Hi, we need a small tethered rover for the crater-slope trials. It starts at an anchor on top, goes down a loose sand slope on up to 25 m of line, collects stones and brings itself back. The lab builds two a year. Assume the worst stretch is a sheer drop, where the whole machine and its sample hang on the line. It should bring back 1 kg of stones, 25 mm and up, without the sand. On level sand I want at least 0.15 m/s, and an hour's driving on a charge.

Two people carry it, so aim for 20 kg. The van's load bay gives you 1.4 m across and 1.3 m lengthwise, whatever position the machine is in. Use the cord we already stock (4 mm braided polyester, 3 kN) and our 29.4 V, 2 A lithium chargers with the 5.5 x 2.1 plug. Fine dry sand gets into everything, so keep it out of the works, and leave no loose wiring outside for the line to catch. It will tip over now and then and shouldn't wreck its top. There must be a stop button on the machine that cuts the drives and stops it running away down the line.

Money: about 35,000 dollars each in parts and shop time, and nothing for moulds or dies. Our own shop has 3D printers, a router, lathes, a welding bay, mills and a small brake. Nearby firms do castings, waterjet and laser cutting, composites, tube bending, gear cutting, metal spinning, heat treatment, rubber, anodising and circuit boards. Catalogue motors and bearings are fine.

# The design

**What the slope asks**

The sheer drop sets the winch. The masses add up to 22.9 kg, so with 1 kg of stones the line pulls 23.9 × 9.81 = 235 N. The cord bears 3 kN, nearly thirteen times that; the knot at the spool's core can halve this to six. With stones aboard, the centre of mass lies about 110 mm behind the nose, so the two front wheels carry about 60% of the weight, 70 N each. The bad case is one wheel on a rock carrying all of that, 141 N.

**Where the winch rides**

A winch at the anchor would drag the cord over the sand and need power up there. On board, the cord is laid down and picked up without sliding.

Inside the hull, a coil 120 mm across on a 60 mm core, about 53 mm wide, would hold 25 m and need only 14 N m. But it needs a guide, a sandy slot into the electronics, and a separate rear wheel. I put the spool in the rear wheel instead. Two drum shells, 260 mm across, roll on the sand with a 23 mm slot between them, and the spool turns in that slot. Each shell runs free on its own bearing, so the line can be wound at any ground speed.

**Two arms and a drum**

A fourth wheel needs suspension and adds about 3 kg plus its arm. Two wheels and a drum all touch uneven ground without it. Each front wheel sits on an arm that swings about a shoulder, so the rover can lower its nose to dig.

The tread's middle is 445 mm from the shoulder axis. Normal driving needs 70 × 0.445 = 31 N m, against 40 rated. The one-wheel case needs 63 N m with the arm level, just over the 60 peak. A 40 W motor with a 4:1 gearhead drives a 72:18 spur pair and a 100:1 strain-wave unit, 1,600:1 in all. At 18 degrees a second, 60 N m is 19 W. The unit's crossed-roller bearing carries the arm, and its hollow shaft passes the wheel cable.

The arm is 32 x 2 mm tube. Its section modulus is 1,331 mm³, so 60 N m gives 45 MPa, against about 96 MPa that the alloy bears beside a weld.

**Wheels that give**

A rigid wheel sinks on a narrow line of contact; a tyre of this size is heavy and can puncture. Twelve spiral leaves of 2 mm 7075-T6 carry a canvas band with toothed grousers. I estimate 5 to 8 mm of sag under the rover. Rubber buffers catch a leaf that lands on the next one.

If sand grips at 0.7 of the load, a wheel can use 0.7 × 70 × 0.155 = 7.6 N m; the drive gives 10, and 15 at peak. The hub turns on two 50 x 65 bearings round a fixed sleeve, so the gearmotor inside carries only torque.

**The spool**

The slot holds 456 cm³ between a 150 mm core and a 238 mm coil; 25 m of cord is 314 cm³. The top layer lies at 117 mm, so hanging needs 235 × 0.117 = 27.5 N m. A bought 100 W servo actuator rated at 31 N m, used at 30, sits inside the drum, held from the left. Its brake is to hold the rover without power; the supplier must confirm 27.5 N m for it.

Tightly wound line pushes the discs apart, so eight M5 bolts tie them through the core. A fork of 25 x 2 mm tube holds the drum from both sides. At 40 N m peak the left tube sees 40,000 / 770 = 52 MPa from the torque alone.

**Combing out stones**

A solid bucket would lift sand. The scoop is a basket of seven 3 mm stainless wires at 22 mm pitch, which leaves 19 mm between them, or about 22 where the outer two lie lower, with 16 mm holes in its sides. It pivots between the cage's front legs and folds back over the lid.

Counting scoop and stones at 190 mm from the pivot, it needs 2.5 × 9.81 × 0.19 = 4.7 N m, against 8 rated. A slip hub gives at 10 N m. That is 37 N at the basket's heel, so it can be swung up by hand with the power off. For digging, the basket's sides rest on the lid's front skirt, against the hull's nose, and the ground's push bypasses the gears.

**Hull, cage and leads**

The cost aim rules out a cast or moulded hull, since a pattern or mould would serve two a year. The hull is folded 5052 sheet, 2 mm shells and 3 mm end walls, welded to 6 mm 6061 shoulder plates that are bored after welding. The same aim keeps plain gearmotors in the wheels, shoulders and scoop; only the winch gets an integrated actuator.

A cage of 25 mm tube guards the top and carries the scoop. Leads run inside arms, fork and cage. Lip seals close the shoulders, hubs and scoop pivots, V-rings close the drum, and foam closes the lid.

A lithium pack with seven cells in series suits the charger: 7 × 4.2 = 29.4 V. The stop button cuts the drive relay and the supply that holds the brakes open, so springs close them on the winch, shoulders and scoop.

**Making two a year**

- **Sheet pieces** are laser-cut and folded. Holes too near a bend are drilled afterwards.
- **Round pieces** are mostly turned from 6061 and drilled on the mill. Hub and spool caps are 7075.
- **Tubes** stretch 23 to 24% in their bends, so they are bent soft, heat-treated to T6, then welded in jigs.
- **Drum shells and walls** are spun over mandrels, which need no die.
- **Scoop end plates, spacer and spool core** are cut from acetal plate; the core is faced from 20 mm to 17.
- **Scoop gears** are hobbed C45 steel.
- **Gaskets, buffers and canvas bands** are cut flat.

Motors, reducers, bearings, seals, encoders, battery, computer and latches are bought.

**Building and opening it**

The hull is welded and its shoulder plates bored. Each shoulder is built on the bench and goes in from outside. Tray, boards and battery enter through the hatch. Cage, drum, arms and wheels then screw on, with each lead drawn through its tube as that is offered up. The lid slides on from the front and hooks under the hatch's rear rim; the scoop goes on last. For service, swing the scoop up, open four latches and slide the lid off.

**Check against the brief**

- **Hanging and hauling, 235 N:** not shown yet for the winch, 27.5 N m needed, 30 rated, since the drag of the drum's seals has to be measured and added; the fork's feet on the 3 mm rear wall are to be proof-loaded, once wall and tubes are worked out for torque and pull together.
- **25 m of the stocked cord:** met on paper, if it lies in layers; it fills 69% of the slot. On a 15 mm core only three cords would lie abreast, and eleven such layers make 33 × π × 0.194 = 20 m. The core is therefore 17 mm wide, and four abreast make 44 × π × 0.194 = 27 m. No guide lays the cord, so the winding is still to be tested.
- **1 kg of stones:** met for drive torque. Digging is to be tested.
- **Stones from 25 mm, sand left behind:** met for the gaps, about 22 mm at most; sieving is to be tested.
- **0.15 m/s on level sand:** to be tested; 1.36 rad/s × 127 mm sagged radius = 0.17 m/s, which leaves about 13% for slip. More slip calls for a quicker wheel gearhead. On the line the winch sets 0.11 to 0.17 m/s, so the inner layers miss 0.15; level driving on the line needs a faster winch.
- **One hour:** met on paper. Wheel drives limited to 36 W each, plus up to 30 W for computer, boards, relay and brakes, draw 102 W from 131 Wh: 1.3 hours on level sand. The winch adds up to 4.5 × 24 = 108 W; an hour that includes hauling is still to be worked out.
- **20 kg:** missed, at about 22.9 kg. Can the lab accept about 11.5 kg for each carrier? Saving 2.9 kg would probably mean smaller shoulder drives, which have no torque to spare.
- **1.4 x 1.3 m:** met at every arm angle; 1.26 m wide and, with one arm forward and one back, 1.19 m long at most.
- **Charger:** met; 29.4 V, and 2 A through a 5.5 x 2.1 socket with a 3 A fuse.
- **Sand kept out:** to be tested.
- **No loose wiring:** met; all outboard leads run inside tubes, hollow shafts and the scoop's closed box.
- **Tipping over:** to be tested, after the bending at the cage's feet is calculated.
- **Stop button:** met in the circuit, to be proved on the slope. The wheels have no brakes, so off the line only their gearing resists rolling. Tie the line to the anchor and wind in the slack before letting the rover go on the slope, and untie it only on level ground.
- **35,000 dollars:** not costed. Folded sheet, no moulds and catalogue drives serve it.

Some weak spots stay open. The one-wheel case asks slightly more than the shoulder's 60 N m peak, so the arm may not lift the rover there; that takes a stronger shoulder drive or a shorter arm. That peak also exceeds the reducer's listed 52 N m, so the supplier must confirm short overloads. From about three quarters of the rated wheel torque, or about 120 N on one wheel, leaves touch; their fatigue life at such loads must be worked out before release. The basket works only in loose sand, and stones pour out if it is folded back below 80 degrees, so it travels loaded at 120 and is stowed empty.

design.py (build123d, millimetres) builds the pieces and their assembly, and ends with product, the parts list, where each made piece names the folder of its shop programs. Its other words: bodies: what moves as one, the first standing still; joins: how the copies of a body hold; joints: a tree, each at 0 in the pose drawn; stops: copies that meet at the end of a range; couples: gears, screws, belts and cables; rolls: how it runs on the floor; cables: drawn only; order: each copy with the way it comes from, and how far; show: about six seconds of the product at work; along: threaded on before the wire is fixed; yearly: how many are made in a year; spec: the ratings, loads, sizes and flows of such a product; drives: what moves each axis; tools: tool points with their payload. Part 1 of 4:

FILE: design.py
"""Tri-Star IV, a tethered lunar rover: two spring wheels on swing arms, a tether drum as third wheel, a sieve scoop."""

import math
from collections import namedtuple

from build123d import *


# The hull's own frame: x across, y rearward from the front wall, z up from the plane of the shoulders.
# Left and right are as seen from the front.

# ---- Shop sizes
EDGE = 0.5  # chamfer on turned corners
PILOT = 0.1  # clearance of a spigot, off the shaft
BOND = 0.03  # play of a seat that is bonded with retaining compound
PRESS = 0.09  # interference of a steel ring in acetal
SLIP = 0.02  # clearance of a sliding seat, off the shaft
CLEAR = {2.5: 2.9, 3: 3.4, 4: 4.5, 5: 5.5}  # ISO 273
PITCH = {2.5: 0.45, 3: 0.5, 4: 0.7}
SINK = {3: 6.8, 4: 9.0}  # countersinks for ISO 10642
CLINCH_HOLE = 4.2

# ---- Hull
SKIN, WALL, PLATE, BEND_R = 2, 3, 6, 3
NOSE_HALF, CHEEK = 131, (195, 43)  # corners in plan
SKEW, PLATE_L = 15, 152  # the shoulder plates look 15 degrees rearward
TAIL_SKEW, HULL_L = 30, 356
ROOF, ROOF_FROM, ROOF_TO = 73, 93, 196  # inside the shells; the bottom mirrors the top
NOSE_SLOPE, TAIL_SLOPE = 20, 12
SHELL_INSET = 0.8  # leaves a corner for the weld
HATCH_HALF, HATCH_FROM, HATCH_TO = 77, 18, 286
LID_T, LID_R, LID_HALF, LID_TO, LID_LIP = 1.5, 2, 85, 300, 18
GASKET_T, GASKET_GAP = 3, 2
LID_RELIEF = 3  # the skirt keeps so far from the hoops' feet
# Two ribs hold the lid to the roof's shape, and hook under the hatch's rear rim; a third spans their ends
RIB_T, RIB_X, RIB_FROM, RIB_DEPTH, RIB_SHORT, CROSS_RIB_DEPTH = 2, 75, 32, 16, 3.5, 8  # RIB_SHORT: they end so far before the rim
HOOK_SEAT, HOOK_RAMP, HOOK_DROP, HOOK_TIP = 3, 7, 2, 4  # the ramp draws the tail down as the lid slides home
LATCH_FRONT_X, LATCH_REAR_X = 51, 42
LATCH_SCREWS, LATCH_HOOK = (7, 35), 3  # behind the lid's edge; its loop before that edge
KEEPER_T, FRONT_KEEPER, REAR_KEEPER = 1, [(-8, -6), (-8, 6)], [(-27, 0), (-35, 0)]  # their screws, from the lid's edge
STUD_AT, STUD_D, STUD_L = (126, 14), 14, 18
SWITCH_AT, LAMP_AT, SWITCH_D, LAMP_D = (-140, 48), (-135, 72), 16, 6
STOP_AT, AERIAL_AT, AERIAL_D, JACK_X, JACK_D = (125, 170), (108, 215), 6.35, -32, 8  # on the right of the roof, and at the tail

# ---- Shoulder, z outward from the plate's face
SHOULDER_AT = 77  # along the plate
HOUSING_D, HOUSING_L, HOUSING_FLANGE_D, HOUSING_FLANGE_T, HOUSING_PCD = 120, 28, 140, 8, 129
HOUSING_PILOT, HOUSING_LEAD_IN, HOUSING_SCREWS = 112, 0.8, 12
DISC_FACE, DISC_SEAT, DISC_SCREWS = 32, 25, 16
SHOULDER_SEAL, SHOULDER_O_RING = (90, 110, 8), (108, 2)  # DIN 3760; ISO 3601
CASE_D, CASE_L, CASE_PCD, CASE_SCREWS, CASE_SEAT = 90, 20, 84, 12, 5  # size 20 strain-wave unit
OUTPUT_D, OUTPUT_PCD, INPUT_D, INPUT_BORE, INPUT_PCD, INPUT_END = 70, 62, 30, 21, 25.5, -24
MODULE, GEAR_TEETH, PINION_TEETH, BACKLASH, GEAR_W, PINION_W = 0.8, 72, 18, 0.08, 7, 8
GEAR_CENTRES = MODULE * (GEAR_TEETH + PINION_TEETH) / 2
PINION_HUB_D, PINION_HUB_L, PINION_BORE = 12, 7, 6
POST_PCD, POST_L, POST_D, POST_PILOT, POST_SEAT = 99, 32, 8, 5, 1.5
MOTOR_PLATE_D, MOTOR_PLATE_T = 110, 3
SMALL_MOTOR_D, SMALL_MOTOR_PCD, SMALL_MOTOR_PILOT, SHAFT_FLAT = 32, 26, 16, 0.5
CABLE_TUBE_D, CABLE_TUBE_L, CABLE_TUBE_COLLAR, GROMMET_HOLE = 17, 83, (24, 2), 13
ENCODER_D, ENCODER_T, ENCODER_PCD, ENCODER_BORE, ENCODER_RING_D, ENCODER_GAP = 36, 6, 29, 16, 24, 0.3

# ---- Arm
ARM_D, ARM_WALL, ARM_R = 32, 2, 70
ARM_RADIUS, ARM_OFFSET, ARM_NECK, ARM_WRIST, AXLE_LEAN = 427, 156, 78, 68, 15
ARM_DOWN = 23
FLANGE_T, SOCKET = 6, 4  # tube ends stand 4 deep in their flanges
SHOULDER_FLANGE = (56, 46, 36)  # outside, screw circle, pilot
AXLE_FLANGE = (60, 51, 43)
FLANGE_PLACES, DOWEL_D = 12, 3  # the three places behind the tube have no screw; the middle one has the dowel

# ---- Hub drive, z outward from the sleeve's face
HUB_BEARING, HUB_SEAL = (50, 65, 7), (60, 72, 7)  # 6810; DIN 3760
SLEEVE_L, SLEEVE_HEAD, SLEEVE_SHOULDER, SLEEVE_END, RETAINER_D, RETAINER_T = 126, 13, 14, 4, 54, 4
MOTOR_D, MOTOR_PCD, MOTOR_PILOT, SHAFT_D, SHAFT_L = 42, 35, 28, 12, 25
KEY_W, KEY_L, KEY_DEPTH, KEYWAY_TO = 4, 14, 2.5, 7.8  # DIN 6885
HUB_D, HUB_MIDDLE, HUB_FLANGE_T, HUB_COLLAR, HUB_RING_L, HUB_FLATS = 100, 70, 5, 14, 19, 78
HUB_TUBE_D, HUB_TUBE_WALL, HUB_O_RING, HUB_O_RING_Z = 75, 1.5, (69, 1.5), 16.4
HUB_LEAD_IN, HUB_LEAD_ANGLE = 1.3, 20  # for the O-ring in each mouth of the tube, to ISO 3601-2
CAP_T, BOSS_D, BOSS_L, PLUG_D = 4, 25, 16, 18

# ---- Tread
LEAVES, WHEEL_TURN = 12, 11
BAR, BAR_L, LEAF_SCREW_Z, CLAMP_T = 8, 120, 42, 3
# Under the rover the tread sags 5 to 8, and no leaf touches the next. Near the wheel's rated torque, or under twice the weight, they bear 200 MPa;
# a tip then lands on the next leaf with its rubber buffers, and its rivets stand over that leaf's window.
LEAF_T, LEAF_W, LEAF_TAIL, LEAF_ROOT, LEAF_NECK, LEAF_LAND, LEAF_TIP = 2, 118, 6, 13, 5, 2.5, 14
LEAF_KINK, LEAF_TOE, LEAF_BEND_R = 20, 35, 10  # the bends at root and tip
WINDOW_W, WINDOW_R, WINDOW_SHORT = 66, 5, 3  # it ends so far short of the spiral's ends
BUFFER_L, BUFFER_W, BUFFER_T = 12, 24, 2
BAND_R, BAND_T, BAND_W = 134, 1, 140
RIVET_D, RIVET_Z = 3, 22
GROUSER_T, GROUSER_R, GROUSER_H, GROUSER_BACK, GROUSER_FRONT, TEETH, TOOTH_H = 1.5, 4, 20, 11, 6, 8, 4.5
TAB_FROM, TAB_L, TAB_ANGLE = 74, 13, 20

# ---- Drum, z across from its middle
DRUM_Y, DRUM_D, DRUM_HALF, DRUM_GAP, DRUM_T, DRUM_CORNER = 622, 260, 75, 23, 1.5, 3
AXLE_HALF = 82  # faces of sleeve and stub
DRUM_HUB_D, DRUM_HUB_PCD, DRUM_HUB_PILOT, DRUM_HUB_FACE, DRUM_HUB_T, DRUM_SCREWS = 98, 89, 79, 77, 6, 12
SHELL_BEARING, STUB_BEARING = (50, 65, 12), (25, 37, 7)  # 3810, of two rows, which bears the shell's tilt; 6805
DRUM_WALL_T, DRUM_WALL_LAP, DRUM_WALL_HOLE, DRUM_STEP = 1, 12, 160, 0.4  # the wall stops on a step in the shell's bore
V_RING_SEAT, V_RING_H, V_RING_BODY, V_RING_W = 156, 6.5, 6, 8  # V-ring VL-160: 10.5 wide when free, it seals from 6.5 to 9.5
AXLE_PCD, AXLE_BORE, STUB_PCD, STUB_RETAINER_T = 33, 24, 43.5, 3
SPOOL_CAP_BORE, WASHER_T, WASHER_PCD, RING_PLAY = 12, 3, 18.5, 0.1  # RING_PLAY: what a bearing's ring is wider than its journal, or narrower than its seat
WINCH_D, WINCH_L, WINCH_PCD, WINCH_OUTPUT_D, WINCH_OUTPUT_PCD, WINCH_SCREWS, WINCH_PLATE_T = 80, 88, 68, 56, 44, 8, 6  # size 17 actuator
# Line wound at 256 N spreads the discs with 6.2 kN: they bear 140 MPa and open 0.4 at the rim; each M5 carries 3 kN with its preload.
SPOOL_D, SPOOL_T, SPOOL_WEB_D, SPOOL_EDGE_T, SPOOL_COLLAR_T = 252, 4.5, 168, 2, 2.5  # the discs taper from the web to the edge
CORE_D, CORE_W, CORE_PCD, CORE_SCREWS = 150, 17, 136, 8  # four cords lie abreast
SPOOL_HUB_D, SPOOL_BORE, SPOOL_PILOT, SPOOL_PCD, SPOOL_RIM, SPOOL_SCREWS = 102, 83, 88, 95, 7, 6
CORE_WINDOW_D, CORE_WINDOW_PCD, CLEAT_W, CLEAT_FOOT, CLEAT_HOLE_AT = 20, 120, 40, 54, 59.5
LINE_D, COIL_D, LINE_OUT, LINE_RISE = 4, 238, 1000, 16

# ---- Cage and fork
TUBE_D, TUBE_WALL, TUBE_R = 25, 1.5, 52
FOOT_D, FOOT_PCD, FOOT_T, FOOT_PLACES = 46, 39, 6, 6  # the screw heads leave 4 for the weld
HOOP_X, HOOP_FRONT, HOOP_KNEE, HOOP_BROW, CAGE_TOP, CROSS_Y = 108, -74, 169, 121, 324, 152
ARCH_Y, ARCH_HALF, ARCH_KNEE, ARCH_BROW, ARCH_FOOT = 273, 191, 195, 147, (52, 38)  # foot: along its wall, height
FORK_FOOT, FORK_HALF, FORK_WALL = 163, 138, 2  # the wall bears the winch's torque
COPE_SHORT = 5  # the ears of a coped end stop short of the other tube's axis
EYE_WIRE, EYE_R, EYE_LEG = 4, 6, 5

# ---- Scoop, about its pivot: y along the box, z square to it
PIVOT_Z, SCOOP_TILT = 124, 21.5
SCOOP_SWING, SCOOP_CARRY = 248.3, 120  # it digs with its sides against the hull's nose; it carries mouth up, and pours out below 80
BOX_R, BOX_L, BOX_HALF, BOX_T = 29, 75, 80, 1.5
END_LIP, END_T, END_SCREW_Z, COVER_SCREWS, COVER_THREAD, BACK_SCREW_Z = 5, 12, 5, (22, 52), 8, 15
# Foam in the cover seals it all round: on a rebate in each end plate, and on the flanges of a channel at the back
FOAM_T, FOAM_GAP, FOAM_W, REBATE_W, CHANNEL_T, CHANNEL_DEPTH = 1.5, 1, 4, 3, 1, 9
TABS_X, COVER_TAB, TAB_PLAY, BACK_HALF = (-56, 0, 56), (12, 3), 0.2, 31.5  # tabs in slots of the back hold the cover's rear edges down
LUG_D, LUG_FROM, LUG_SET, CROSS_PIN = 22, 85.5, 4.5, (3, 20)
PIN_BEARING, PIN_SEAL, PIN_BORE, PIN_L = (12, 21, 5), (12, 18, 3), 8, 17  # 6801; sealing ring G
SCOOP_GEAR_TEETH, SCOOP_PINION_TEETH, SCOOP_GEAR_W, SCOOP_PINION_HUB, SCOOP_SHAFT = 64, 32, 8, (14, 8), (8, 20)
SCOOP_CENTRES = MODULE * (SCOOP_GEAR_TEETH + SCOOP_PINION_TEETH) / 2
SLIP_D, SLIP_BUSH, SLIP_THREAD, SLIP_NUT_D, SLIP_FLANGE_T, SLIP_L, SLIP_NECK = 45, 35, 33, 40, 4, 26, (20, 8)  # slip hub
MOUNT_FROM, MOUNT_TO, MOUNT_HALF, MOUNT_GAP, MOUNT_T = 20, 70, 25, 20, 4  # the motor's spacer and plate
MOUNT_SCREWS, MOUNT_DOWELS = [(27, -21), (27, 21), (63, 0)], [(40, -21), (40, 21)]
BOX_SOCKET_AT, BOX_SOCKET, BOX_PLUG = (62, 0), (9, 12, 5), (6.5, 10, 5)  # diameter, length outside and inside
LOOP_R, LOOP_TURNS, LOOP_PITCH, LOOP_LEAD_IN = 18, 3, 8, 56  # the lead's coil in the box, which the swing winds to a radius of 15
BACK_T, SIDE_T, SIDE_X, ROD_D, WIRE_D = 1.5, 1, 82, 5, 3
SIDE_CORNERS = [(177, 78), (264, -57), (208, -126)]  # top, heel, toe
WIRES, WIRE_PITCH, WIRE_ROOT, WIRE_FOOT, WIRE_LAP = 7, 22, 24, 11, 3  # WIRE_LAP: past the bend round the toe rod
WIRE_SLOPE, TOP_ROD_AT, WIRE_PEAK, OUTER_WIRE_PEAK = 26.5, 108, 139, 128  # lengths along the wires' first run
ROD_OUT = 5  # the rods stand so far out of the sides
SIEVE_D, SIEVE_PITCH, SIEVE_FIRST = 16, 25.5, (31, 21)  # first hole: from the toe, along and above the lower edge

# ---- Inside the hull
TRAY_Z, TRAY_T, TRAY_HALF, TRAY_FROM, TRAY_TO = -13, 3, 74, 28, 283
TRAY_POSTS = [(side * x, y) for side in (-1, 1) for x, y in ((44, 123), (50, 188))]
BATTERY, BATTERY_Y, BATTERY_STOP = (133, 68, 40), 81, (7, 40, 10)
STRAP_T, STRAP_W, STRAP_FOOT, STRAP_SCREW_X, PAD_T, PAD_GAP = 1.5, 60, 14, 20, 3, 2
BOARD, BOARD_HOLES, BOARD_HOLE, BOARD_T, STANDOFF_L = (70, 72), (62, 64), 3.2, 1.6, 10
BOARDS = {"left": (-37, 170), "right": (37, 170), "tail": (37, 245), "power": (-37, 245)}
COMPUTER, COMPUTER_HOLES, COMPUTER_SHIFT, COMPUTER_Y = (85, 56, 24), (58, 49), 10, 245  # Raspberry Pi: M2.5, 10 off its middle
# JST XH, PH and VH, Molex Micro-Fit and Mini-Fit Jr., and Amass XT30: width, depth, height of the socket, and height with its plug
CONNECTORS = {"XH2": (7.4, 5.8, 7, 9.8), "XH3": (9.9, 5.8, 7, 9.8), "XH8": (22.4, 5.8, 7, 9.8), "XH9": (24.9, 5.8, 7, 9.8),
              "PH2": (5.9, 4.5, 6, 8), "VH2": (7.9, 8.5, 10.9, 16.5), "MF6": (12.7, 7.4, 9.9, 17.6), "MJ6": (13.8, 9.6, 12.8, 24),
              "XT30": (10.2, 5.2, 9, 16)}
THICK_PINS = {"XT30": (5, 1.8), "VH2": (3.96, 1.7)}  # pitch, and hole in the board
MOTOR_PLUG = (8, 5, 10, 12)  # diameter and depth in the motor's rear; diameter and length outside
MOTOR_LEAD, POWER_LEAD, DATA_LEAD, THIN_LEAD = 5, 6, 4, 3  # cables, over the sheath
# kind, place on the board, and turn
DRIVE_SOCKETS = {"bus": ("MF6", 0, 29, 0), "shoulder": ("XH8", -15, -29, 0), "wheel": ("XH8", 15, -29, 0), "angle": ("XH3", 19, 29, 0)}
# The winch has a series of its own, since a bus socket would lift its brake
TAIL_SOCKETS = {"bus": DRIVE_SOCKETS["bus"], "scoop": ("XH9", -13.75, -29, 0), "spool": ("MJ6", 14.5, -29, 0)}
# Stop button, lamp and charger each have a series of their own, so that none of their leads fits the socket of another
POWER_SOCKETS = {"battery": ("XT30", -14, -30, 180), "switch": ("XT30", -29, 1, 90), "right": ("MF6", 14, -29, 0), "tail": ("MF6", 28, -16, 90),
                 "left": ("MF6", 28, 4, 90), "computer": ("XH8", 14, 30, 0), "stop": ("XH2", -3, 30, 0), "lamp": ("PH2", -12, 30, 0),
                 "charge": ("VH2", -21, 30, 0)}
BOARD_KINDS = {"left": ("Drive board", DRIVE_SOCKETS), "right": ("Drive board", DRIVE_SOCKETS), "tail": ("Tail board", TAIL_SOCKETS),
               "power": ("Power board", POWER_SOCKETS)}


# ======================================================================== features

def sin(a):
    return math.sin(math.radians(a))


def cos(a):
    return math.cos(math.radians(a))


def tan(a):
    return math.tan(math.radians(a))


def circle_of(pcd, count, start=0, skip=(), about=(0, 0)):
    return [(about[0] + pcd / 2 * cos(start + 360 * k / count), about[1] + pcd / 2 * sin(start + 360 * k / count))
            for k in range(count) if k not in skip]


def corners_of(width, height, about=(0, 0)):
    return [(about[0] + i * width / 2, about[1] + j * height / 2) for i, j in ((-1, -1), (1, -1), (1, 1), (-1, 1))]


def flange_screws(flange):
    return circle_of(flange[1], FLANGE_PLACES, skip=(0, 1, FLANGE_PLACES - 1))


def flange_dowel(flange):
    return [(flange[1] / 2, 0)]


FOOT_SCREWS = circle_of(FOOT_PCD, FOOT_PLACES, skip=(0,))

# A turned piece: from z = start, steps of (diameter, z where it ends) outside and in the bore; grooves (diameter, from, to).
Turned = namedtuple("Turned", "start outside bore grooves edge", defaults=((), (), EDGE))
# Holes along z from a face; a negative depth goes down. kind: plain, tap or ream; head: a counterbore (d, depth) or "sink".
Holes = namedtuple("Holes", "at d face depth kind head blind", defaults=("plain", None, False))


def contour(part, inside=False):
    """(radius, z) along the outside or the bore of a turned piece, with its corners chamfered."""
    steps, z, points = part.bore if inside else part.outside, part.start, []
    if not steps:
        return [(0, part.start), (0, part.outside[-1][1])]
    away = 1 if inside else -1
    for k, (d, to) in enumerate(steps):
        cuts = []
        for other in (k - 1, k + 1):
            drop = away * (steps[other][0] - d) / 2 if 0 <= other < len(steps) else math.inf
            cuts.append(max(min(part.edge, round(drop / 2, 1) if drop < 9 else drop, round((to - z) / 3, 1)), 0))
        points += [(d / 2 + away * cuts[0], z), (d / 2, z + cuts[0]), (d / 2, to - cuts[1]), (d / 2 + away * cuts[1], to)]
        z = to
    return list(dict.fromkeys(points))


def half_section(part):
    with BuildSketch(Plane.XZ) as section:
        Polygon(*contour(part)[::-1], *contour(part, True), align=None)
        for d, z0, z1 in part.grooves:
            with Locations((d / 2, z0)):
                Rectangle(50, z1 - z0, align=Align.MIN, mode=Mode.SUBTRACT)
    return section.sketch


def core_depth(holes):
    """A blind thread is drilled three pitches deeper."""
    return abs(holes.depth) + 3 * PITCH[holes.d] * holes.blind


def drill(*groups, on=Plane.XY):
    """Takes holes out of the part in hand."""
    tools = []
    for h in groups:
        way = math.copysign(1, h.depth)
        for x, y in h.at:
            mouth = Plane(on.from_local_coords((x, y, h.face)), z_dir=on.z_dir * way)
            tools.append(Solid.make_cylinder(h.d / 2, abs(h.depth), mouth))
            if h.kind == "tap" and h.blind:
                tools.append(Solid.make_cylinder((h.d - PITCH[h.d]) / 2, core_depth(h), mouth))
            if h.head == "sink":
                top = SINK[int(h.d)] / 2
                tools.append(Solid.make_cone(top, 1, top - 1, mouth))
            elif h.head:
                tools.append(Solid.make_cylinder(h.head[0] / 2, h.head[1], mouth))
    add(tools, mode=Mode.SUBTRACT)


def tube_path(corners, radius):
    """Straights and arcs through the corners of a bent tube: (start, end) or (start, middle, end)."""
    corners, runs = [Vector(*c) for c in corners], []
    here = corners[0]
    for a, b, c in zip(corners, corners[1:], corners[2:]):
        before, after = (b - a).normalized(), (c - b).normalized()
        half = before.get_angle(after) / 2
        lead = radius * tan(half)
        runs += [(here, b - before * lead),
                 (b - before * lead, b + (after - before).normalized() * radius * (1 / cos(half) - 1), b + after * lead)]
        here = b + after * lead
    return runs + [(here, corners[-1])]


def bent_tube(corners, radius, d, wall=0):
    runs = [run for run in tube_path(corners, radius) if (run[0] - run[-1]).length > 1e-6]
    path = Wire([Edge.make_line(*run) if len(run) == 2 else Edge.make_three_point_arc(*run) for run in runs])
    end = Plane(runs[0][0], z_dir=runs[0][1] - runs[0][0])
    ring = Face(Wire.make_circle(d / 2, end), [Wire.make_circle(d / 2 - wall, end)] if wall else [])
    return Solid.sweep(ring, path)


def strip(start, heading, moves, thickness, on=Plane.XY):
    """The section of bent sheet, along its middle: a move is a length, or (degrees to the left, inside radius)."""
    here, sides = Vector(*start), ([], [])
    for move in moves:
        ahead, left = Vector(cos(heading), sin(heading)), Vector(-sin(heading), cos(heading))
        if isinstance(move, tuple):
            angle, reach = move[0], math.copysign(move[1] + thickness / 2, move[0])
            centre = here + left * reach
            for side, off in zip(sides, (thickness / 2, -thickness / 2)):
                arc = [centre - left.rotate(Axis.Z, angle * f) * (reach - off) for f in (0, 0.5, 1)]
                side.append(Edge.make_three_point_arc(*arc))
            here, heading = centre - left.rotate(Axis.Z, angle) * reach, heading + angle
        else:
            for side, off in zip(sides, (thickness / 2, -thickness / 2)):
                side.append(Edge.make_line(here + left * off, here + left * off + ahead * move))
            here += ahead * move
    ends = [Edge.make_line(sides[0][k] @ f, sides[1][k] @ f) for k, f in ((0, 0), (-1, 1))]
    return on.from_local_coords(Face(Wire(sides[0] + sides[1] + ends)))


def k_factor(radius, thickness):
    return 0.38 if radius <= thickness else 0.43 if radius <= 3 * thickness else 0.5


def allowance(angle, radius, thickness):
    return math.radians(abs(angle)) * (radius + k_factor(radius, thickness) * thickness)


def gain(angle, radius, thickness, outside=False):
    """What a bend adds to the flat, over its legs measured to their sharp corner."""
    return allowance(angle, radius, thickness) - 2 * (radius + thickness * outside) * tan(abs(angle) / 2)


def folded(flat, thickness, bends):
    """A blank folded along lines x = constant: bends are (x, degrees up, inside radius), and x = 0 stays flat."""
    blank, far, solids = flat.faces()[0], 2000, []

    def panel(x0, x1):
        window = Face.make_rect(abs(x1 - x0), far, Plane(((x0 + x1) / 2, 0, 0)))
        return [Solid.extrude(face, (0, 0, thickness)) for face in blank.intersect(window).faces()]

    ends = {}
    for way in (-1, 1):
        ahead = sorted((b for b in bends if b[0] * way > 0), key=lambda b: b[0] * way)
        starts = [x - way * allowance(angle, radius, thickness) / 2 for x, angle, radius in ahead] + [way * far]
        ends[way], place = starts[0], Location()
        for (x, angle, radius), start, following in zip(ahead, starts, starts[1:]):
            length = allowance(angle, radius, thickness)
            centre = Vector(start, 0, thickness + radius if angle > 0 else -radius)
            axis = Axis(centre, (0, -way * math.copysign(1, angle), 0))
            for line in blank.intersect(Edge.make_line((x, -far, 0), (x, far, 0))).edges():
                section = Face.make_rect(line.length, thickness, Plane((start, line.center().Y, thickness / 2), (0, 1, 0), (1, 0, 0)))
                solids.append(Solid.revolve(section, abs(angle), axis).moved(place))
            place = place * Pos(centre) * Rot(0, -way * angle, 0) * Pos(-centre) * Pos(-way * length, 0, 0)
            solids += [s.moved(place) for s in panel(start + way * length, following)]
    base = panel(ends[-1], ends[1])
    return base[0].fuse(*base[1:], *solids, tol=1e-4).clean()


def gear_outline(teeth):
    """Involute teeth of 20 degrees, with a tooth on +x."""
    pitch_r = MODULE * teeth / 2
    base, root, tip = pitch_r * cos(20), pitch_r - 1.25 * MODULE, pitch_r + MODULE

    def half_angle(r):
        roll = math.acos(min(base / r, 1))
        return math.degrees((math.pi * MODULE / 2 - BACKLASH) / (2 * pitch_r) + tan(20) - math.radians(20) - math.tan(roll) + roll)

    edges = []
    for k in range(teeth):
        def at(r, side, tooth=k):
            angle = 360 * tooth / teeth + side * half_angle(r)
            return Vector(r * cos(angle), r * sin(angle))
        low = max(base, root)
        edges += [Edge.make_line(at(root, side), at(low, side)) for side in (-1, 1) if low > root]
        edges += [Edge.make_three_point_arc(at(low, side), at((low + tip) / 2, side), at(tip, side)) for side in (-1, 1)]
        edges += [Edge.make_line(at(tip, -1), at(tip, 1)), Edge.make_line(at(root, 1), at(root, -1, k + 1))]
    return Face(Wire(edges))


def frame(origin, z_dir, x_dir):
    return Plane(origin, x_dir, z_dir).location


FLIP = Rot(180, 0, 0)
UP = (Align.CENTER, Align.CENTER, Align.MIN)


# ======================================================================== hull: welded from sheet and plate

CHEEK_ANGLE = math.degrees(math.atan2(CHEEK[1], CHEEK[0] - NOSE_HALF))
CHEEK_L = math.dist((NOSE_HALF, 0), CHEEK)
HIP = (CHEEK[0] - PLATE_L * sin(SKEW), CHEEK[1] + PLATE_L * cos(SKEW))
FLANK_L = (HULL_L - HIP[1]) / cos(TAIL_SKEW)
TAIL_HALF = HIP[0] - FLANK_L * sin(TAIL_SKEW)
ROOF_MIDDLE = (ROOF_FROM + ROOF_TO) / 2


def roof(y):
    """Height of the shell's inside."""
    return ROOF - max(ROOF_FROM - y, 0) * tan(NOSE_SLOPE) - max(y - ROOF_TO, 0) * tan(TAIL_SLOPE)


def along_roof(y, thickness=SKIN, radius=BEND_R, lift=0):
    """Where the hull's y lies in the flat of a sheet that follows the roof, lift above the shell's inside."""
    for crease, slope, way in ((ROOF_FROM, NOSE_SLOPE, -1), (ROOF_TO, TAIL_SLOPE, 1)):
        if (y - crease) * way > 0:
            beyond = abs(y - crease) / cos(slope) + gain(slope, radius, thickness) + 2 * lift * tan(slope / 2)
            return crease - ROOF_MIDDLE + way * beyond
    return y - ROOF_MIDDLE


def roof_bends(thickness=SKIN, radius=BEND_R, lift=0):
    return [(crease - ROOF_MIDDLE + way * (gain(slope, radius, thickness) / 2 + lift * tan(slope / 2)), -slope, radius)
            for crease, slope, way in ((ROOF_FROM, NOSE_SLOPE, -1), (ROOF_TO, TAIL_SLOPE, 1))]


LIP_TO = LID_LIP * cos(NOSE_SLOPE)  # the hull's y of the lid's lower edge


def shell_flat(top):
    plan = [(NOSE_HALF - SHELL_INSET, SHELL_INSET), (CHEEK[0] - SHELL_INSET, CHEEK[1] + SHELL_INSET / 2),
            (CHEEK[0] - SHELL_INSET - (ROOF_FROM - CHEEK[1]) * tan(SKEW), ROOF_FROM), (HIP[0] - SHELL_INSET, HIP[1]),
            (TAIL_HALF - SHELL_INSET, HULL_L - SHELL_INSET)]
    half = [(along_roof(y), x) for x, y in plan]
    lid_edge, latch_x = (LID_TO, LATCH_REAR_X) if top else (LIP_TO, LATCH_FRONT_X)
    with BuildSketch() as flat:
        Polygon(*[(u, -x) for u, x in half], *half[::-1], align=None)
        with Locations(*[(along_roof(lid_edge) + back, side * latch_x) for side in (-1, 1) for back in LATCH_SCREWS]):
            Circle(CLINCH_HOLE / 2, mode=Mode.SUBTRACT)
        if top:
            u0, u1 = along_roof(HATCH_FROM), along_roof(HATCH_TO)
            with Locations(((u0 + u1) / 2, 0)):
                RectangleRounded(u1 - u0, 2 * HATCH_HALF, 5, mode=Mode.SUBTRACT)
            for (x, y), d in ((SWITCH_AT, SWITCH_D), (LAMP_AT, LAMP_D), (STOP_AT, SWITCH_D), (AERIAL_AT, AERIAL_D)):
                with Locations((along_roof(y), -x)):
                    Circle(d / 2 + 0.1, mode=Mode.SUBTRACT)
        else:
            with Locations(*[(along_roof(y), x) for x, y in TRAY_POSTS]):
                Circle(CLEAR[4] / 2, mode=Mode.SUBTRACT)
    return flat.sketch


def make_top_shell():
    with BuildPart() as part:
        add(folded(shell_flat(True), SKIN, roof_bends()))
    return part.part


def make_bottom_shell():
    with BuildPart() as part:
        add(folded(shell_flat(False), SKIN, roof_bends()))
    return part.part


def wall_bends(half, angle):
    return [(side * (half + gain(angle, BEND_R, WALL, True) / 2), angle, BEND_R) for side in (-1, 1)]


def mirrored(quarter):
    half = quarter + [(u, -v) for u, v in quarter[::-1]]
    return [(-u, v) for u, v in half] + half[::-1]


def foot_holes(u, v, turn):
    """Holes for the clinch nuts of a tube's foot; turn is where the tube bends off."""
    with Locations(*circle_of(FOOT_PCD, FOOT_PLACES, turn, (0,), (u, v))):
        Circle(CLINCH_HOLE / 2, mode=Mode.SUBTRACT)


FRONT_BENDS = wall_bends(NOSE_HALF, CHEEK_ANGLE)
FRONT_FEET = Holes([at for side in (-1, 1) for at in circle_of(FOOT_PCD, FOOT_PLACES, -90, (0,), (side * HOOP_X, 0))], CLINCH_HOLE, WALL, -WALL)


def front_wall_flat():
    grown = gain(CHEEK_ANGLE, BEND_R, WALL, True)
    lap = WALL / tan(90 + SKEW - CHEEK_ANGLE)  # as far as the shoulder plate's corner
    with BuildSketch() as flat:
        Polygon(*mirrored([(NOSE_HALF + grown + 2, roof(SHELL_INSET)), (NOSE_HALF + grown + CHEEK_L + lap, roof(CHEEK[1] + SHELL_INSET))]), align=None)
        with Locations((HOOP_X, 0)):
            Circle(GROMMET_HOLE / 2, mode=Mode.SUBTRACT)
    return flat.sketch


def make_front_wall():
    with BuildPart() as part:
        add(folded(front_wall_flat(), WALL, FRONT_BENDS))
        drill(FRONT_FEET)
    return part.part


REAR_BENDS = wall_bends(TAIL_HALF, 90 - TAIL_SKEW)


def rear_wall_flat():
    hip = TAIL_HALF + gain(90 - TAIL_SKEW, BEND_R, WALL, True) + FLANK_L
    crease = hip - (ROOF_TO - HIP[1]) / cos(TAIL_SKEW)
    with BuildSketch() as flat:
        Polygon(*mirrored([(hip - FLANK_L + 4, roof(HULL_L)), (crease, ROOF), (hip - WALL * tan(TAIL_SKEW - SKEW), ROOF)]), align=None)
        for side in (-1, 1):
            foot_holes(side * (hip - ARCH_FOOT[0]), ARCH_FOOT[1], 90)
            foot_holes(side * (hip - FORK_FOOT), 0, 90 + side * 90)
        with Locations((FORK_FOOT - hip, 0)):
            Circle(GROMMET_HOLE / 2, mode=Mode.SUBTRACT)
        with Locations((JACK_X, 0)):
            Circle(JACK_D / 2 + 0.1, mode=Mode.SUBTRACT)
    return flat.sketch


def make_rear_wall():
    with BuildPart() as part:
        add(folded(rear_wall_flat(), WALL, REAR_BENDS))
    return part.part


HOUSING_SCREWS_AT = circle_of(HOUSING_PCD, HOUSING_SCREWS, 180 / HOUSING_SCREWS)
PLATE_HOLES = Holes(HOUSING_SCREWS_AT, 4, PLATE, -PLATE, "tap")


def shoulder_plate_flat(bore=HOUSING_PILOT):
    """About the shoulder's axis; x runs rearward."""
    front = WALL / sin(90 + SKEW - CHEEK_ANGLE)
    inner_y = CHEEK[1] - PLATE * sin(SKEW)
    half = [(front - SHOULDER_AT, roof(inner_y + front * cos(SKEW))), ((ROOF_FROM - inner_y) / cos(SKEW) - SHOULDER_AT, ROOF),
            (PLATE_L - SHOULDER_AT, ROOF)]
    with BuildSketch() as flat:
        Polygon(*[(u, -v) for u, v in half], *half[::-1], align=None)
        Circle(bore / 2, mode=Mode.SUBTRACT)
    return flat.sketch


def make_shoulder_plate():
    with BuildPart() as part:
        extrude(shoulder_plate_flat(), PLATE)
        chamfer(part.edges().filter_by(GeomType.CIRCLE).sort_by(Axis.Z)[-1], HOUSING_LEAD_IN)  # for the O-ring
        drill(PLATE_HOLES)
    return part.part


STUD_SIDE = [(STUD_D / 2, 0), (STUD_D / 2, 5), (2, STUD_L)]


def make_skid_stud():
    with BuildPart() as part:
        with BuildSketch(Plane.XZ):
            Polygon((0, 0), *STUD_SIDE, (0, STUD_L), align=None)
        revolve(axis=Axis.Z)
    return part.part


LID_LIFT = SKIN + GASKET_GAP
LID_OVER = LID_LIFT * tan(NOSE_SLOPE)  # the nose corner of the lid lies so far short of the shell's
LID_NOSE = along_roof(0, LID_T, LID_R, LID_LIFT) + LID_OVER
LID_SKIRT = 2 * (roof(0) + LID_LIFT / cos(NOSE_SLOPE))
LID_GAIN = gain(90 - NOSE_SLOPE, LID_R, LID_T)
LID_BENDS = [(LID_NOSE - LID_SKIRT - 1.5 * LID_GAIN, NOSE_SLOPE - 90, LID_R), (LID_NOSE - LID_GAIN / 2, NOSE_SLOPE - 90, LID_R),
             *roof_bends(LID_T, LID_R, LID_LIFT)]


def lid_flat():
    lip = LID_NOSE - LID_SKIRT - 2 * LID_GAIN - (LID_LIP - LID_OVER)
    tail = along_roof(LID_TO, LID_T, LID_R, LID_LIFT)
    with BuildSketch() as flat:
        with Locations(((lip + tail) / 2, 0)):
            RectangleRounded(tail - lip, 2 * LID_HALF, 4)
        with Locations(*[(lip - u, side * LATCH_FRONT_X + v) for side in (-1, 1) for u, v in FRONT_KEEPER],
                       *[(tail + u, side * LATCH_REAR_X + v) for side in (-1, 1) for u, v in REAR_KEEPER]):
            Circle(CLINCH_HOLE / 2, mode=Mode.SUBTRACT)
        with Locations(*[(LID_NOSE - LID_GAIN - LID_SKIRT / 2, side * HOOP_X) for side in (-1, 1)]):
            Circle(FOOT_D / 2 + LID_RELIEF, mode=Mode.SUBTRACT)
    return flat.sketch


def make_lid():
    with BuildPart() as part:
        add(folded(lid_flat(), LID_T, LID_BENDS))
    return part.part


def lid_rib_flat():
    """x and y are the hull's y and z; a lift is measured from the shell's inside."""
    def nose(lift):
        return RIB_FROM - lift * sin(NOSE_SLOPE), roof(RIB_FROM) + lift * cos(NOSE_SLOPE)

    def creases(lift):
        return [(ROOF_FROM - lift * tan(NOSE_SLOPE / 2), ROOF + lift), (ROOF_TO + lift * tan(TAIL_SLOPE / 2), ROOF + lift)]

    def tail(past_rim, lift):
        return Vector(HATCH_TO, roof(HATCH_TO)) + Vector(past_rim, lift).rotate(Axis.Z, -TAIL_SLOPE)

    low, tip = LID_LIFT - RIB_DEPTH, HOOK_SEAT + HOOK_RAMP
    with BuildSketch() as flat:
        Polygon(nose(0), *creases(low), tail(-RIB_SHORT, low), tail(tip, -HOOK_DROP - HOOK_TIP), tail(tip, -HOOK_DROP), tail(HOOK_SEAT, 0),
                tail(-RIB_SHORT, 0), tail(-RIB_SHORT, LID_LIFT), *creases(LID_LIFT)[::-1], nose(LID_LIFT), align=None)
        fillet(flat.vertices().group_by(Axis.Y)[-1], 2 * LID_R)
        fillet([flat.vertices().sort_by_distance(corner)[0] for corner in (tail(-RIB_SHORT, 0), tail(tip, -HOOK_DROP))], RIB_T / 2)
    return flat.sketch


def make_lid_rib():
    with BuildPart() as part:
        extrude(lid_rib_flat(), RIB_T)
    return part.part


def cross_rib_flat():
    with BuildSketch() as flat:
        Rectangle(CROSS_RIB_DEPTH, 2 * RIB_X - RIB_T)
    return flat.sketch


def make_lid_cross_rib():
    with BuildPart() as part:
        extrude(cross_rib_flat(), RIB_T)
    return part.part


GASKET_BENDS = roof_bends(GASKET_T, BEND_R + SKIN, SKIN)


def gasket_flat():
    u0, u1 = (along_roof(y, GASKET_T, BEND_R + SKIN, SKIN) for y in (HATCH_FROM, HATCH_TO))
    rim = LID_HALF - HATCH_HALF - 1
    with BuildSketch() as flat:
        with Locations(((u0 + u1) / 2, 0)):
            RectangleRounded(u1 - u0 + 2 * rim, 2 * (HATCH_HALF + rim), 5)
            RectangleRounded(u1 - u0, 2 * HATCH_HALF, 5, mode=Mode.SUBTRACT)
        with Locations((u1, 0)):
            Rectangle(4 * rim, 0.3, mode=Mode.SUBTRACT)  # its ends are bonded together at the rear
    return flat.sketch


def make_lid_gasket():
    with BuildPart() as part:
        add(folded(gasket_flat(), GASKET_T, GASKET_BENDS))
    return part.part


# ======================================================================== tray

STRAP_GAIN = gain(90, STRAP_T, STRAP_T)
STRAP_H = BATTERY[2] + PAD_GAP
STRAP_HALF = BATTERY[1] / 2 + 0.5
STRAP_SCREW = STRAP_HALF + STRAP_T + STRAP_FOOT - 5
STRAP_SCREWS = corners_of(2 * STRAP_SCREW_X, 2 * STRAP_SCREW, (0, BATTERY_Y))
BOARD_SCREWS = corners_of(*BOARD_HOLES)
STANDOFFS = [(cx + x, cy + y) for cx, cy in BOARDS.values() for x, y in BOARD_SCREWS]
COMPUTER_SCREWS = corners_of(*COMPUTER_HOLES, (0, COMPUTER_Y))


def tray_flat():
    with BuildSketch() as flat:
        with Locations((0, (TRAY_FROM + TRAY_TO) / 2)):
            RectangleRounded(2 * TRAY_HALF, TRAY_TO - TRAY_FROM, 5)
        with Locations(*STANDOFFS, *COMPUTER_SCREWS, *STRAP_SCREWS):
            Circle(CLINCH_HOLE / 2, mode=Mode.SUBTRACT)
        with Locations(*TRAY_POSTS):
            Circle(CLEAR[4] / 2, mode=Mode.SUBTRACT)
        with Locations((0, BATTERY_Y - 6)):
            RectangleRounded(110, 36, 8, mode=Mode.SUBTRACT)
        with Locations(*[(x, y - 12) for x, y in (BOARDS["left"], BOARDS["right"])]):
            RectangleRounded(48, 28, 8, mode=Mode.SUBTRACT)
        with Locations(BOARDS["tail"], BOARDS["power"]):
            RectangleRounded(56, 34, 8, mode=Mode.SUBTRACT)
    return flat.sketch


def make_tray():
    with BuildPart() as part:
        extrude(tray_flat(), TRAY_T)
    return part.part


STRAP_LEG = STRAP_HALF + STRAP_GAIN + STRAP_H - STRAP_T
STRAP_BENDS = [(side * u, angle, STRAP_T) for u, angle in ((STRAP_LEG + STRAP_GAIN / 2, 90), (STRAP_HALF + STRAP_GAIN / 2, -90)) for side in (-1, 1)]


def strap_flat():
    end = STRAP_LEG + STRAP_GAIN + STRAP_FOOT
    with BuildSketch() as flat:
        RectangleRounded(2 * end, STRAP_W, 2)
        with Locations(*corners_of(2 * (end - 5), 2 * STRAP_SCREW_X)):
            Circle(CLEAR[4] / 2 - 0.25, mode=Mode.SUBTRACT)
    return flat.sketch


def make_battery_strap():
    with BuildPart() as part:
        add(folded(strap_flat(), STRAP_T, STRAP_BENDS))
    return part.part


def pad_flat():
    with BuildSketch() as flat:
        RectangleRounded(STRAP_W, STRAP_W, 3)
    return flat.sketch


def make_battery_pad():
    with BuildPart() as part:
        extrude(pad_flat(), PAD_T)
    return part.part


def stop_flat():
    with BuildSketch() as flat:
        RectangleRounded(*BATTERY_STOP[:2], 1)
    return flat.sketch


def make_battery_stop():
    with BuildPart() as part:
        extrude(stop_flat(), BATTERY_STOP[2])
    return part.part


def make_drive_board():
    with BuildPart() as part:
        Box(*BOARD, BOARD_T, align=UP)
        drill(Holes(BOARD_SCREWS, BOARD_HOLE, 0, BOARD_T))
    return part.part


def make_tail_board():
    with BuildPart() as part:
        add(make_drive_board())
    return part.part


def make_power_board():
    with BuildPart() as part:
        add(make_drive_board())
        for thick, (pitch, hole) in THICK_PINS.items():
            drill(*[Holes(circle_of(pitch, 2, turn, about=(x, y)), hole, 0, BOARD_T) for kind, x, y, turn in POWER_SOCKETS.values() if kind == thick])
    return part.part


# ======================================================================== shoulder

SEAL_FROM = HOUSING_L - SHOULDER_SEAL[2] - 1
O_RING_Z = -PLATE / 2
HOUSING = Turned(-PLATE, [(HOUSING_PILOT - PILOT, 0), (HOUSING_FLANGE_D, HOUSING_FLANGE_T), (HOUSING_D, HOUSING_L)],
                 [(CASE_D, CASE_SEAT), (OUTPUT_D + 4, CASE_SEAT + 6), (SHOULDER_SEAL[1] - 3, SEAL_FROM), (SHOULDER_SEAL[1], HOUSING_L)],
                 [(HOUSING_PILOT - 3.2, O_RING_Z - 1.35, O_RING_Z + 1.35)])
CASE_SCREWS_AT = circle_of(CASE_PCD, CASE_SCREWS, 180 / CASE_SCREWS)
POSTS_AT = circle_of(POST_PCD, 3, 60)
HOUSING_HOLES = [Holes(HOUSING_SCREWS_AT, CLEAR[4], HOUSING_FLANGE_T, -HOUSING_FLANGE_T, head=(7.5, 4.2)),
                 Holes(CASE_SCREWS_AT, 3, CASE_SEAT + 6, -6, "tap"),
                 Holes(POSTS_AT, 3, -PLATE, 12, "tap", (POST_PILOT, 2.5), True)]


def make_shoulder_housing():
    with BuildPart() as part:
        revolve(half_section(HOUSING), Axis.Z)
        drill(*HOUSING_HOLES)
    return part.part


CABLE_TUBE_SEAT = DISC_FACE - 2.5
DISC = Turned(SEAL_FROM + 0.5, [(SHOULDER_SEAL[0], HOUSING_L + 1), (HOUSING_D - 1, DISC_FACE)],
              [(SHOULDER_SEAL[0] - 5, DISC_SEAT - 2), (OUTPUT_D, DISC_SEAT), (CABLE_TUBE_D + 0.1, CABLE_TUBE_SEAT), (SHOULDER_FLANGE[2], DISC_FACE)])
DISC_SCREWS_AT = circle_of(OUTPUT_PCD, DISC_SCREWS, 180 / DISC_SCREWS)
DISC_HOLES = [Holes(DISC_SCREWS_AT, CLEAR[3], DISC_FACE, DISC_SEAT - DISC_FACE, head=(6, 3.2)),
              Holes(flange_screws(SHOULDER_FLANGE), 3, DISC_FACE, DISC_SEAT - DISC_FACE, "tap"),
              Holes(flange_dowel(SHOULDER_FLANGE), DOWEL_D, DISC_FACE, DISC_SEAT - DISC_FACE, "ream")]


def make_output_disc():
    with BuildPart() as part:
        revolve(half_section(DISC), Axis.Z)
        drill(*DISC_HOLES)
    return part.part


GEAR_FROM = INPUT_END + 2 - GEAR_W
GEAR = Turned(0, [(MODULE * (GEAR_TEETH + 2), GEAR_W)], [(INPUT_BORE - 3, GEAR_W - 2), (INPUT_D, GEAR_W)], edge=0)
GEAR_SCREWS_AT = circle_of(INPUT_PCD, 6)
GEAR_HOLES = [Holes(GEAR_SCREWS_AT, 3.2, 0, GEAR_W - 2)]


def make_gear():
    with BuildPart() as part:
        revolve(half_section(GEAR), Axis.Z)
        extrude(gear_outline(GEAR_TEETH), GEAR_W, dir=(0, 0, 1), mode=Mode.INTERSECT)
        drill(*GEAR_HOLES)
    return part.part


PINION = Turned(-PINION_HUB_L, [(PINION_HUB_D, 0), (MODULE * (PINION_TEETH + 2), PINION_W)], [(PINION_BORE, PINION_W)], edge=0)

def make_pinion():
    with BuildPart() as part:
        extrude(gear_outline(PINION_TEETH), PINION_W, dir=(0, 0, 1))
        with Locations((0, 0, -PINION_HUB_L)):
            Cylinder(PINION_HUB_D / 2, PINION_HUB_L, align=UP)
        drill(Holes([(0, 0)], PINION_BORE, PINION_W, -PINION_W - PINION_HUB_L))
        drill(Holes([(0, -PINION_HUB_L / 2)], 3, 0, PINION_HUB_D, "tap"), on=Plane.YZ)
    return part.part


POST = Turned(0.2 - POST_SEAT, [(POST_PILOT - SLIP, 0), (POST_D, POST_L), (POST_PILOT - SLIP, POST_L + 2)], [(3.2, POST_L + 2)], edge=0.2)


def make_motor_post():
    with BuildPart() as part:
        revolve(half_section(POST), Axis.Z)
    return part.part


MOTOR_PLATE_Z = -PLATE - POST_L - MOTOR_PLATE_T
SMALL_MOTOR_SCREWS = circle_of(SMALL_MOTOR_PCD, 4, 45)
ENCODER_SCREWS = circle_of(ENCODER_PCD, 2, 90)
MOTOR_PLATE_HOLES = [Holes(POSTS_AT, 3.2, MOTOR_PLATE_T, -MOTOR_PLATE_T, head=(POST_PILOT, POST_SEAT)),
                     Holes([(GEAR_CENTRES, 0)], SMALL_MOTOR_PILOT, MOTOR_PLATE_T, -MOTOR_PLATE_T, "ream")]


def motor_plate_flat():
    with BuildSketch() as flat:
        Circle(MOTOR_PLATE_D / 2)
        Circle(CABLE_TUBE_D / 2 + 0.5, mode=Mode.SUBTRACT)
        with Locations(*[(GEAR_CENTRES + x, y) for x, y in SMALL_MOTOR_SCREWS]):
            Circle(CLEAR[3] / 2, mode=Mode.SUBTRACT)
        with Locations(*ENCODER_SCREWS):
            Circle(CLEAR[3] / 2, mode=Mode.SUBTRACT)
        with Locations(*circle_of(2 * GEAR_CENTRES, 3, skip=(0,))):
            Circle(14, mode=Mode.SUBTRACT)
    return flat.sketch


def make_motor_plate():
    with BuildPart() as part:
        extrude(motor_plate_flat(), MOTOR_PLATE_T)
        drill(*MOTOR_PLATE_HOLES)
    return part.part


def plain_tube(d, wall, length):
    with BuildPart() as part:
        with BuildSketch():
            Circle(d / 2)
            if wall:
                Circle(d / 2 - wall, mode=Mode.SUBTRACT)
        extrude(amount=length)
    return part.part


RING_FROM = ENCODER_T + ENCODER_GAP  # an encoder's ring begins so far from the face that its head is screwed to
CABLE_TUBE = Turned(-CABLE_TUBE_L, [(ENCODER_BORE - SLIP, MOTOR_PLATE_Z - RING_FROM - CABLE_TUBE_SEAT), (CABLE_TUBE_D, 0), CABLE_TUBE_COLLAR],
                    [(GROMMET_HOLE, CABLE_TUBE_COLLAR[1])], edge=0.2)


def make_cable_tube():
    """Its collar sets it square on the output disc; its shoulder sets the gap of the encoder's ring."""
    with BuildPart() as part:
        revolve(half_section(CABLE_TUBE), Axis.Z)
    return part.part


# ======================================================================== arms, fork and cage: bent tube, welded

def tube_flange(flange, tube_d):
    """Its face is z = 0, its pilot below; the tube stands on a shoulder."""
    return Turned(-2, [(flange[2] - PILOT, 0), (flange[0], FLANGE_T)], [(tube_d - 6, FLANGE_T - SOCKET), (tube_d + 0.2, FLANGE_T)])


def flange_holes(flange):
    return [Holes(flange_screws(flange), CLEAR[3], FLANGE_T, -FLANGE_T), Holes(flange_dowel(flange), DOWEL_D + 0.05, FLANGE_T, -FLANGE_T, "ream")]


def flange_piece(flange, tube_d):
    with BuildPart() as part:
        revolve(half_section(tube_flange(flange, tube_d)), Axis.Z)
        drill(*flange_holes(flange))
    return part.part


def make_shoulder_flange():
    return flange_piece(SHOULDER_FLANGE, ARM_D)


def make_wheel_flange():
    return flange_piece(AXLE_FLANGE, ARM_D)


def make_fork_flange():
    return flange_piece(AXLE_FLANGE, TUBE_D)


SUNK = FLANGE_T - SOCKET
FOOT = Turned(0, [(FOOT_D, FOOT_T)], [(TUBE_D - 6, SUNK), (TUBE_D + 0.2, FOOT_T)])
FOOT_HOLES = [Holes(FOOT_SCREWS, CLEAR[3], FOOT_T, -FOOT_T)]


def make_foot_flange():
    with BuildPart() as part:
        revolve(half_section(FOOT), Axis.Z)
        drill(*FOOT_HOLES)
    return part.part


def ring_flat(outside, inside):
    with BuildSketch() as flat:
        Circle(outside / 2)
        Circle(inside / 2, mode=Mode.SUBTRACT)
    return flat.sketch


# The arm's frame: z along the shoulder's axis from the output disc, x toward the wheel.
AXLE_WAY = Vector(sin(AXLE_LEAN), 0, cos(AXLE_LEAN))
AXLE_AT = Vector(ARM_RADIUS, 0, ARM_OFFSET)
ARM_CORNERS = [(0, 0, SUNK), (0, 0, ARM_NECK), tuple(AXLE_AT - AXLE_WAY * ARM_WRIST), tuple(AXLE_AT - AXLE_WAY * SUNK)]


def make_arm_tube():
    with BuildPart() as part:
        add(bent_tube(ARM_CORNERS, ARM_R, ARM_D, ARM_WALL))
    return part.part


def on_flank(side, along, z, out=0):
    """A point of the hull's rear side wall, or out from it."""
    return (side * (HIP[0] - along * sin(TAIL_SKEW) + out * cos(TAIL_SKEW)), HIP[1] + along * cos(TAIL_SKEW) + out * sin(TAIL_SKEW), z)


FORK_KNEE = (FORK_HALF - on_flank(1, FORK_FOOT, 0)[0]) / cos(TAIL_SKEW)
FORK_CORNERS = [on_flank(1, FORK_FOOT, 0, SUNK), on_flank(1, FORK_FOOT, 0, FORK_KNEE), (FORK_HALF, DRUM_Y, 0), (AXLE_HALF + SUNK, DRUM_Y, 0)]


def make_fork_tube():
    with BuildPart() as part:
        add(bent_tube(FORK_CORNERS, TUBE_R, TUBE_D, FORK_WALL))
    return part.part


ARCH_OUT = (ARCH_Y - on_flank(1, *ARCH_FOOT)[1]) / sin(TAIL_SKEW)
ARCH_SIDE = [on_flank(1, *ARCH_FOOT, SUNK), on_flank(1, *ARCH_FOOT, ARCH_OUT), (ARCH_HALF, ARCH_Y, ARCH_KNEE), (ARCH_BROW, ARCH_Y, CAGE_TOP)]
ARCH_CORNERS = [(-x, y, z) for x, y, z in ARCH_SIDE] + ARCH_SIDE[::-1]


def make_cage_arch():
    with BuildPart() as part:
        add(bent_tube(ARCH_CORNERS, TUBE_R, TUBE_D, TUBE_WALL))
    return part.part


HOOP_CORNERS = [(0, -SUNK, 0), (0, HOOP_FRONT, 0), (0, HOOP_FRONT, HOOP_KNEE), (0, HOOP_BROW, CAGE_TOP), (0, ARCH_Y - COPE_SHORT, CAGE_TOP)]
HOOP_HOLE = 9  # the scoop's cable enters here
HOOP_VENT = 3  # in the left hoop: lets the air out of the cross tube while it is welded
HOOP_NOTCH = 25.5  # leaves room for the arch, whose bend begins here


def hoop(cable):
    with BuildPart() as part:
        add(bent_tube(HOOP_CORNERS, TUBE_R, TUBE_D, TUBE_WALL))
        drill(Holes([(ARCH_Y, CAGE_TOP)], HOOP_NOTCH, -TUBE_D, 2 * TUBE_D), on=Plane.YZ)
        if cable:
            drill(Holes([(HOOP_FRONT, PIVOT_Z)], HOOP_HOLE, 0, -TUBE_D), on=Plane.YZ)
        else:
            drill(Holes([(CROSS_Y, CAGE_TOP)], HOOP_VENT, 0, TUBE_D), on=Plane.YZ)
    return part.part


def make_left_hoop():
    return hoop(False)


def make_right_hoop():
    return hoop(True)


def make_cross_tube():
    with BuildPart() as part:
        with BuildSketch(Plane.YZ):
            Circle(TUBE_D / 2)
            Circle(TUBE_D / 2 - TUBE_WALL, mode=Mode.SUBTRACT)
        extrude(amount=HOOP_X - COPE_SHORT, both=True)
        drill(Holes([(-HOOP_X, 0), (HOOP_X, 0)], TUBE_D, -TUBE_D, 2 * TUBE_D))  # coped
    return part.part


EYE_CORNERS = [(-EYE_R, 0, 0), (-EYE_R, EYE_LEG + EYE_R, 0), (EYE_R, EYE_LEG + EYE_R, 0), (EYE_R, 0, 0)]


def make_cage_eye():
    with BuildPart() as part:
        add(bent_tube(EYE_CORNERS, EYE_R, EYE_WIRE))
    return part.part


LUG_TO = HOOP_X - LUG_FROM  # from the lug's face to the hoop's axis


def lug_blank(bore):
    return Turned(0, [(LUG_D, LUG_TO - COPE_SHORT)], [(bore, LUG_TO - COPE_SHORT)])


def lug(bore, cross_hole):
    with BuildPart() as part:
        revolve(half_section(lug_blank(bore)), Axis.Z)
        drill(Holes([(0, LUG_TO)], TUBE_D, -LUG_D, 2 * LUG_D), on=Plane.YZ)
        drill(cross_hole, on=Plane.YZ)
    return part.part


def make_drive_lug():
    return lug(PIN_BEARING[0], Holes([(0, LUG_SET)], CROSS_PIN[0], -LUG_D, 2 * LUG_D))


def make_cable_lug():
    return lug(PIN_BEARING[0], Holes([(0, LUG_SET)], 4, 0, LUG_D, "tap"))


# ======================================================================== hub drives

SLEEVE = Turned(0, [(HUB_SEAL[0], SLEEVE_HEAD), (RETAINER_D, SLEEVE_SHOULDER), (HUB_BEARING[0] - SLIP, SLEEVE_L)],
                [(AXLE_FLANGE[2], SLEEVE_L - SLEEVE_END), (MOTOR_PILOT, SLEEVE_L)])
MOTOR_SCREWS = circle_of(MOTOR_PCD, 4, 45)
AXLE_HOLES = [Holes(flange_screws(AXLE_FLANGE), 3, 0, 7.5, "tap", blind=True), Holes(flange_dowel(AXLE_FLANGE), DOWEL_D, 0, 7, "ream", blind=True)]
SLEEVE_HOLES = [*AXLE_HOLES, Holes(MOTOR_SCREWS, CLEAR[4] - 0.2, SLEEVE_L, -SLEEVE_END)]


def make_motor_sleeve():
    with BuildPart() as part:
        revolve(half_section(SLEEVE), Axis.Z)
        drill(*SLEEVE_HOLES)
    return part.part


RETAINER_HOLES = [Holes(MOTOR_SCREWS, CLEAR[4], RETAINER_T, -RETAINER_T, head="sink")]


def retainer_flat():
    return ring_flat(RETAINER_D, SHAFT_D + 4)


def make_bearing_retainer():
    with BuildPart() as part:
        extrude(retainer_flat(), RETAINER_T)
        drill(*RETAINER_HOLES)
    return part.part


HUB_FACE = HUB_MIDDLE - BAR_L / 2 - HUB_FLANGE_T  # the inner ring's face, from the sleeve's
HUB_SEAT = SLEEVE_SHOULDER - HUB_FACE  # where the bearing begins, from the ring's face
BAR_PCD = HUB_FLATS + BAR
BAR_SCREWS = circle_of(BAR_PCD, LEAVES)
HUB_TUBE_BORE = HUB_TUBE_D - 2 * HUB_TUBE_WALL
HUB_RING = Turned(0, [(HUB_D, HUB_FLANGE_T), (HUB_FLATS + 4, HUB_COLLAR), (HUB_TUBE_BORE - 0.3, HUB_RING_L)],
                  [(HUB_SEAL[1], HUB_SEAL[2] + 1), (HUB_BEARING[1] + BOND, HUB_SEAT + HUB_BEARING[2]), (HUB_BEARING[1] - 4, HUB_RING_L)],
                  [(HUB_TUBE_BORE - 1.6 * HUB_O_RING[1], HUB_O_RING_Z - 1.1, HUB_O_RING_Z + 1.1)])  # the tube squeezes its O-ring by a fifth
HUB_RING_HOLES = [Holes(BAR_SCREWS, CLEAR[3], HUB_FLANGE_T, -HUB_FLANGE_T)]
HUB_COLLAR_CORNERS = circle_of(HUB_FLATS / cos(180 / LEAVES), LEAVES, 180 / LEAVES)


def make_hub_ring():
    with BuildPart() as part:
        revolve(half_section(HUB_RING), Axis.Z)
        with BuildSketch(Plane.XY.offset(HUB_FLANGE_T)):
            Circle(HUB_D)
            Polygon(*HUB_COLLAR_CORNERS, align=None, mode=Mode.SUBTRACT)
        extrude(amount=HUB_COLLAR, mode=Mode.SUBTRACT)
        drill(*HUB_RING_HOLES)
    return part.part


HUB_SPACER = Turned(0, [(RETAINER_D - 1, SLEEVE_L - SLEEVE_SHOULDER - 2 * HUB_BEARING[2])],
                    [(HUB_BEARING[0] + 0.2, SLEEVE_L - SLEEVE_SHOULDER - 2 * HUB_BEARING[2])], edge=0.2)


def make_hub_spacer():
    with BuildPart() as part:
        revolve(half_section(HUB_SPACER), Axis.Z)
    return part.part


HUB_TUBE_L = BAR_L - 2 * (HUB_COLLAR - HUB_FLANGE_T) - 0.4
HUB_TUBE_MOUTH = HUB_TUBE_BORE + 2 * HUB_LEAD_IN * tan(HUB_LEAD_ANGLE)


def make_hub_tube():  # tumbling rounds the edges of its lead-ins, and the O-rings go in greased
    with BuildPart() as part:
        add(plain_tube(HUB_TUBE_D, HUB_TUBE_WALL, HUB_TUBE_L))
        with Locations(Location(), Pos(0, 0, HUB_TUBE_L) * FLIP):
            Cone(HUB_TUBE_MOUTH / 2, HUB_TUBE_BORE / 2, HUB_LEAD_IN, align=UP, mode=Mode.SUBTRACT)
    return part.part


def keyway(z0, z1):
    with Locations((0, 0, z0)):
        Box(KEYWAY_TO, KEY_W, z1 - z0, align=(Align.MIN, Align.CENTER, Align.MIN), mode=Mode.SUBTRACT)


HUB_CAP = Turned(-2, [(HUB_SEAL[1] - PILOT, 0), (HUB_D, CAP_T), (BOSS_D, BOSS_L)], [(SHAFT_D, BOSS_L - 3), (PLUG_D, BOSS_L)])
HUB_CAP_HOLES = [Holes(BAR_SCREWS, CLEAR[3], CAP_T, -CAP_T, head="sink")]


def make_hub_cap():
    with BuildPart() as part:
        revolve(half_section(HUB_CAP), Axis.Z)
        keyway(HUB_CAP.start, BOSS_L)
        drill(*HUB_CAP_HOLES)
    return part.part
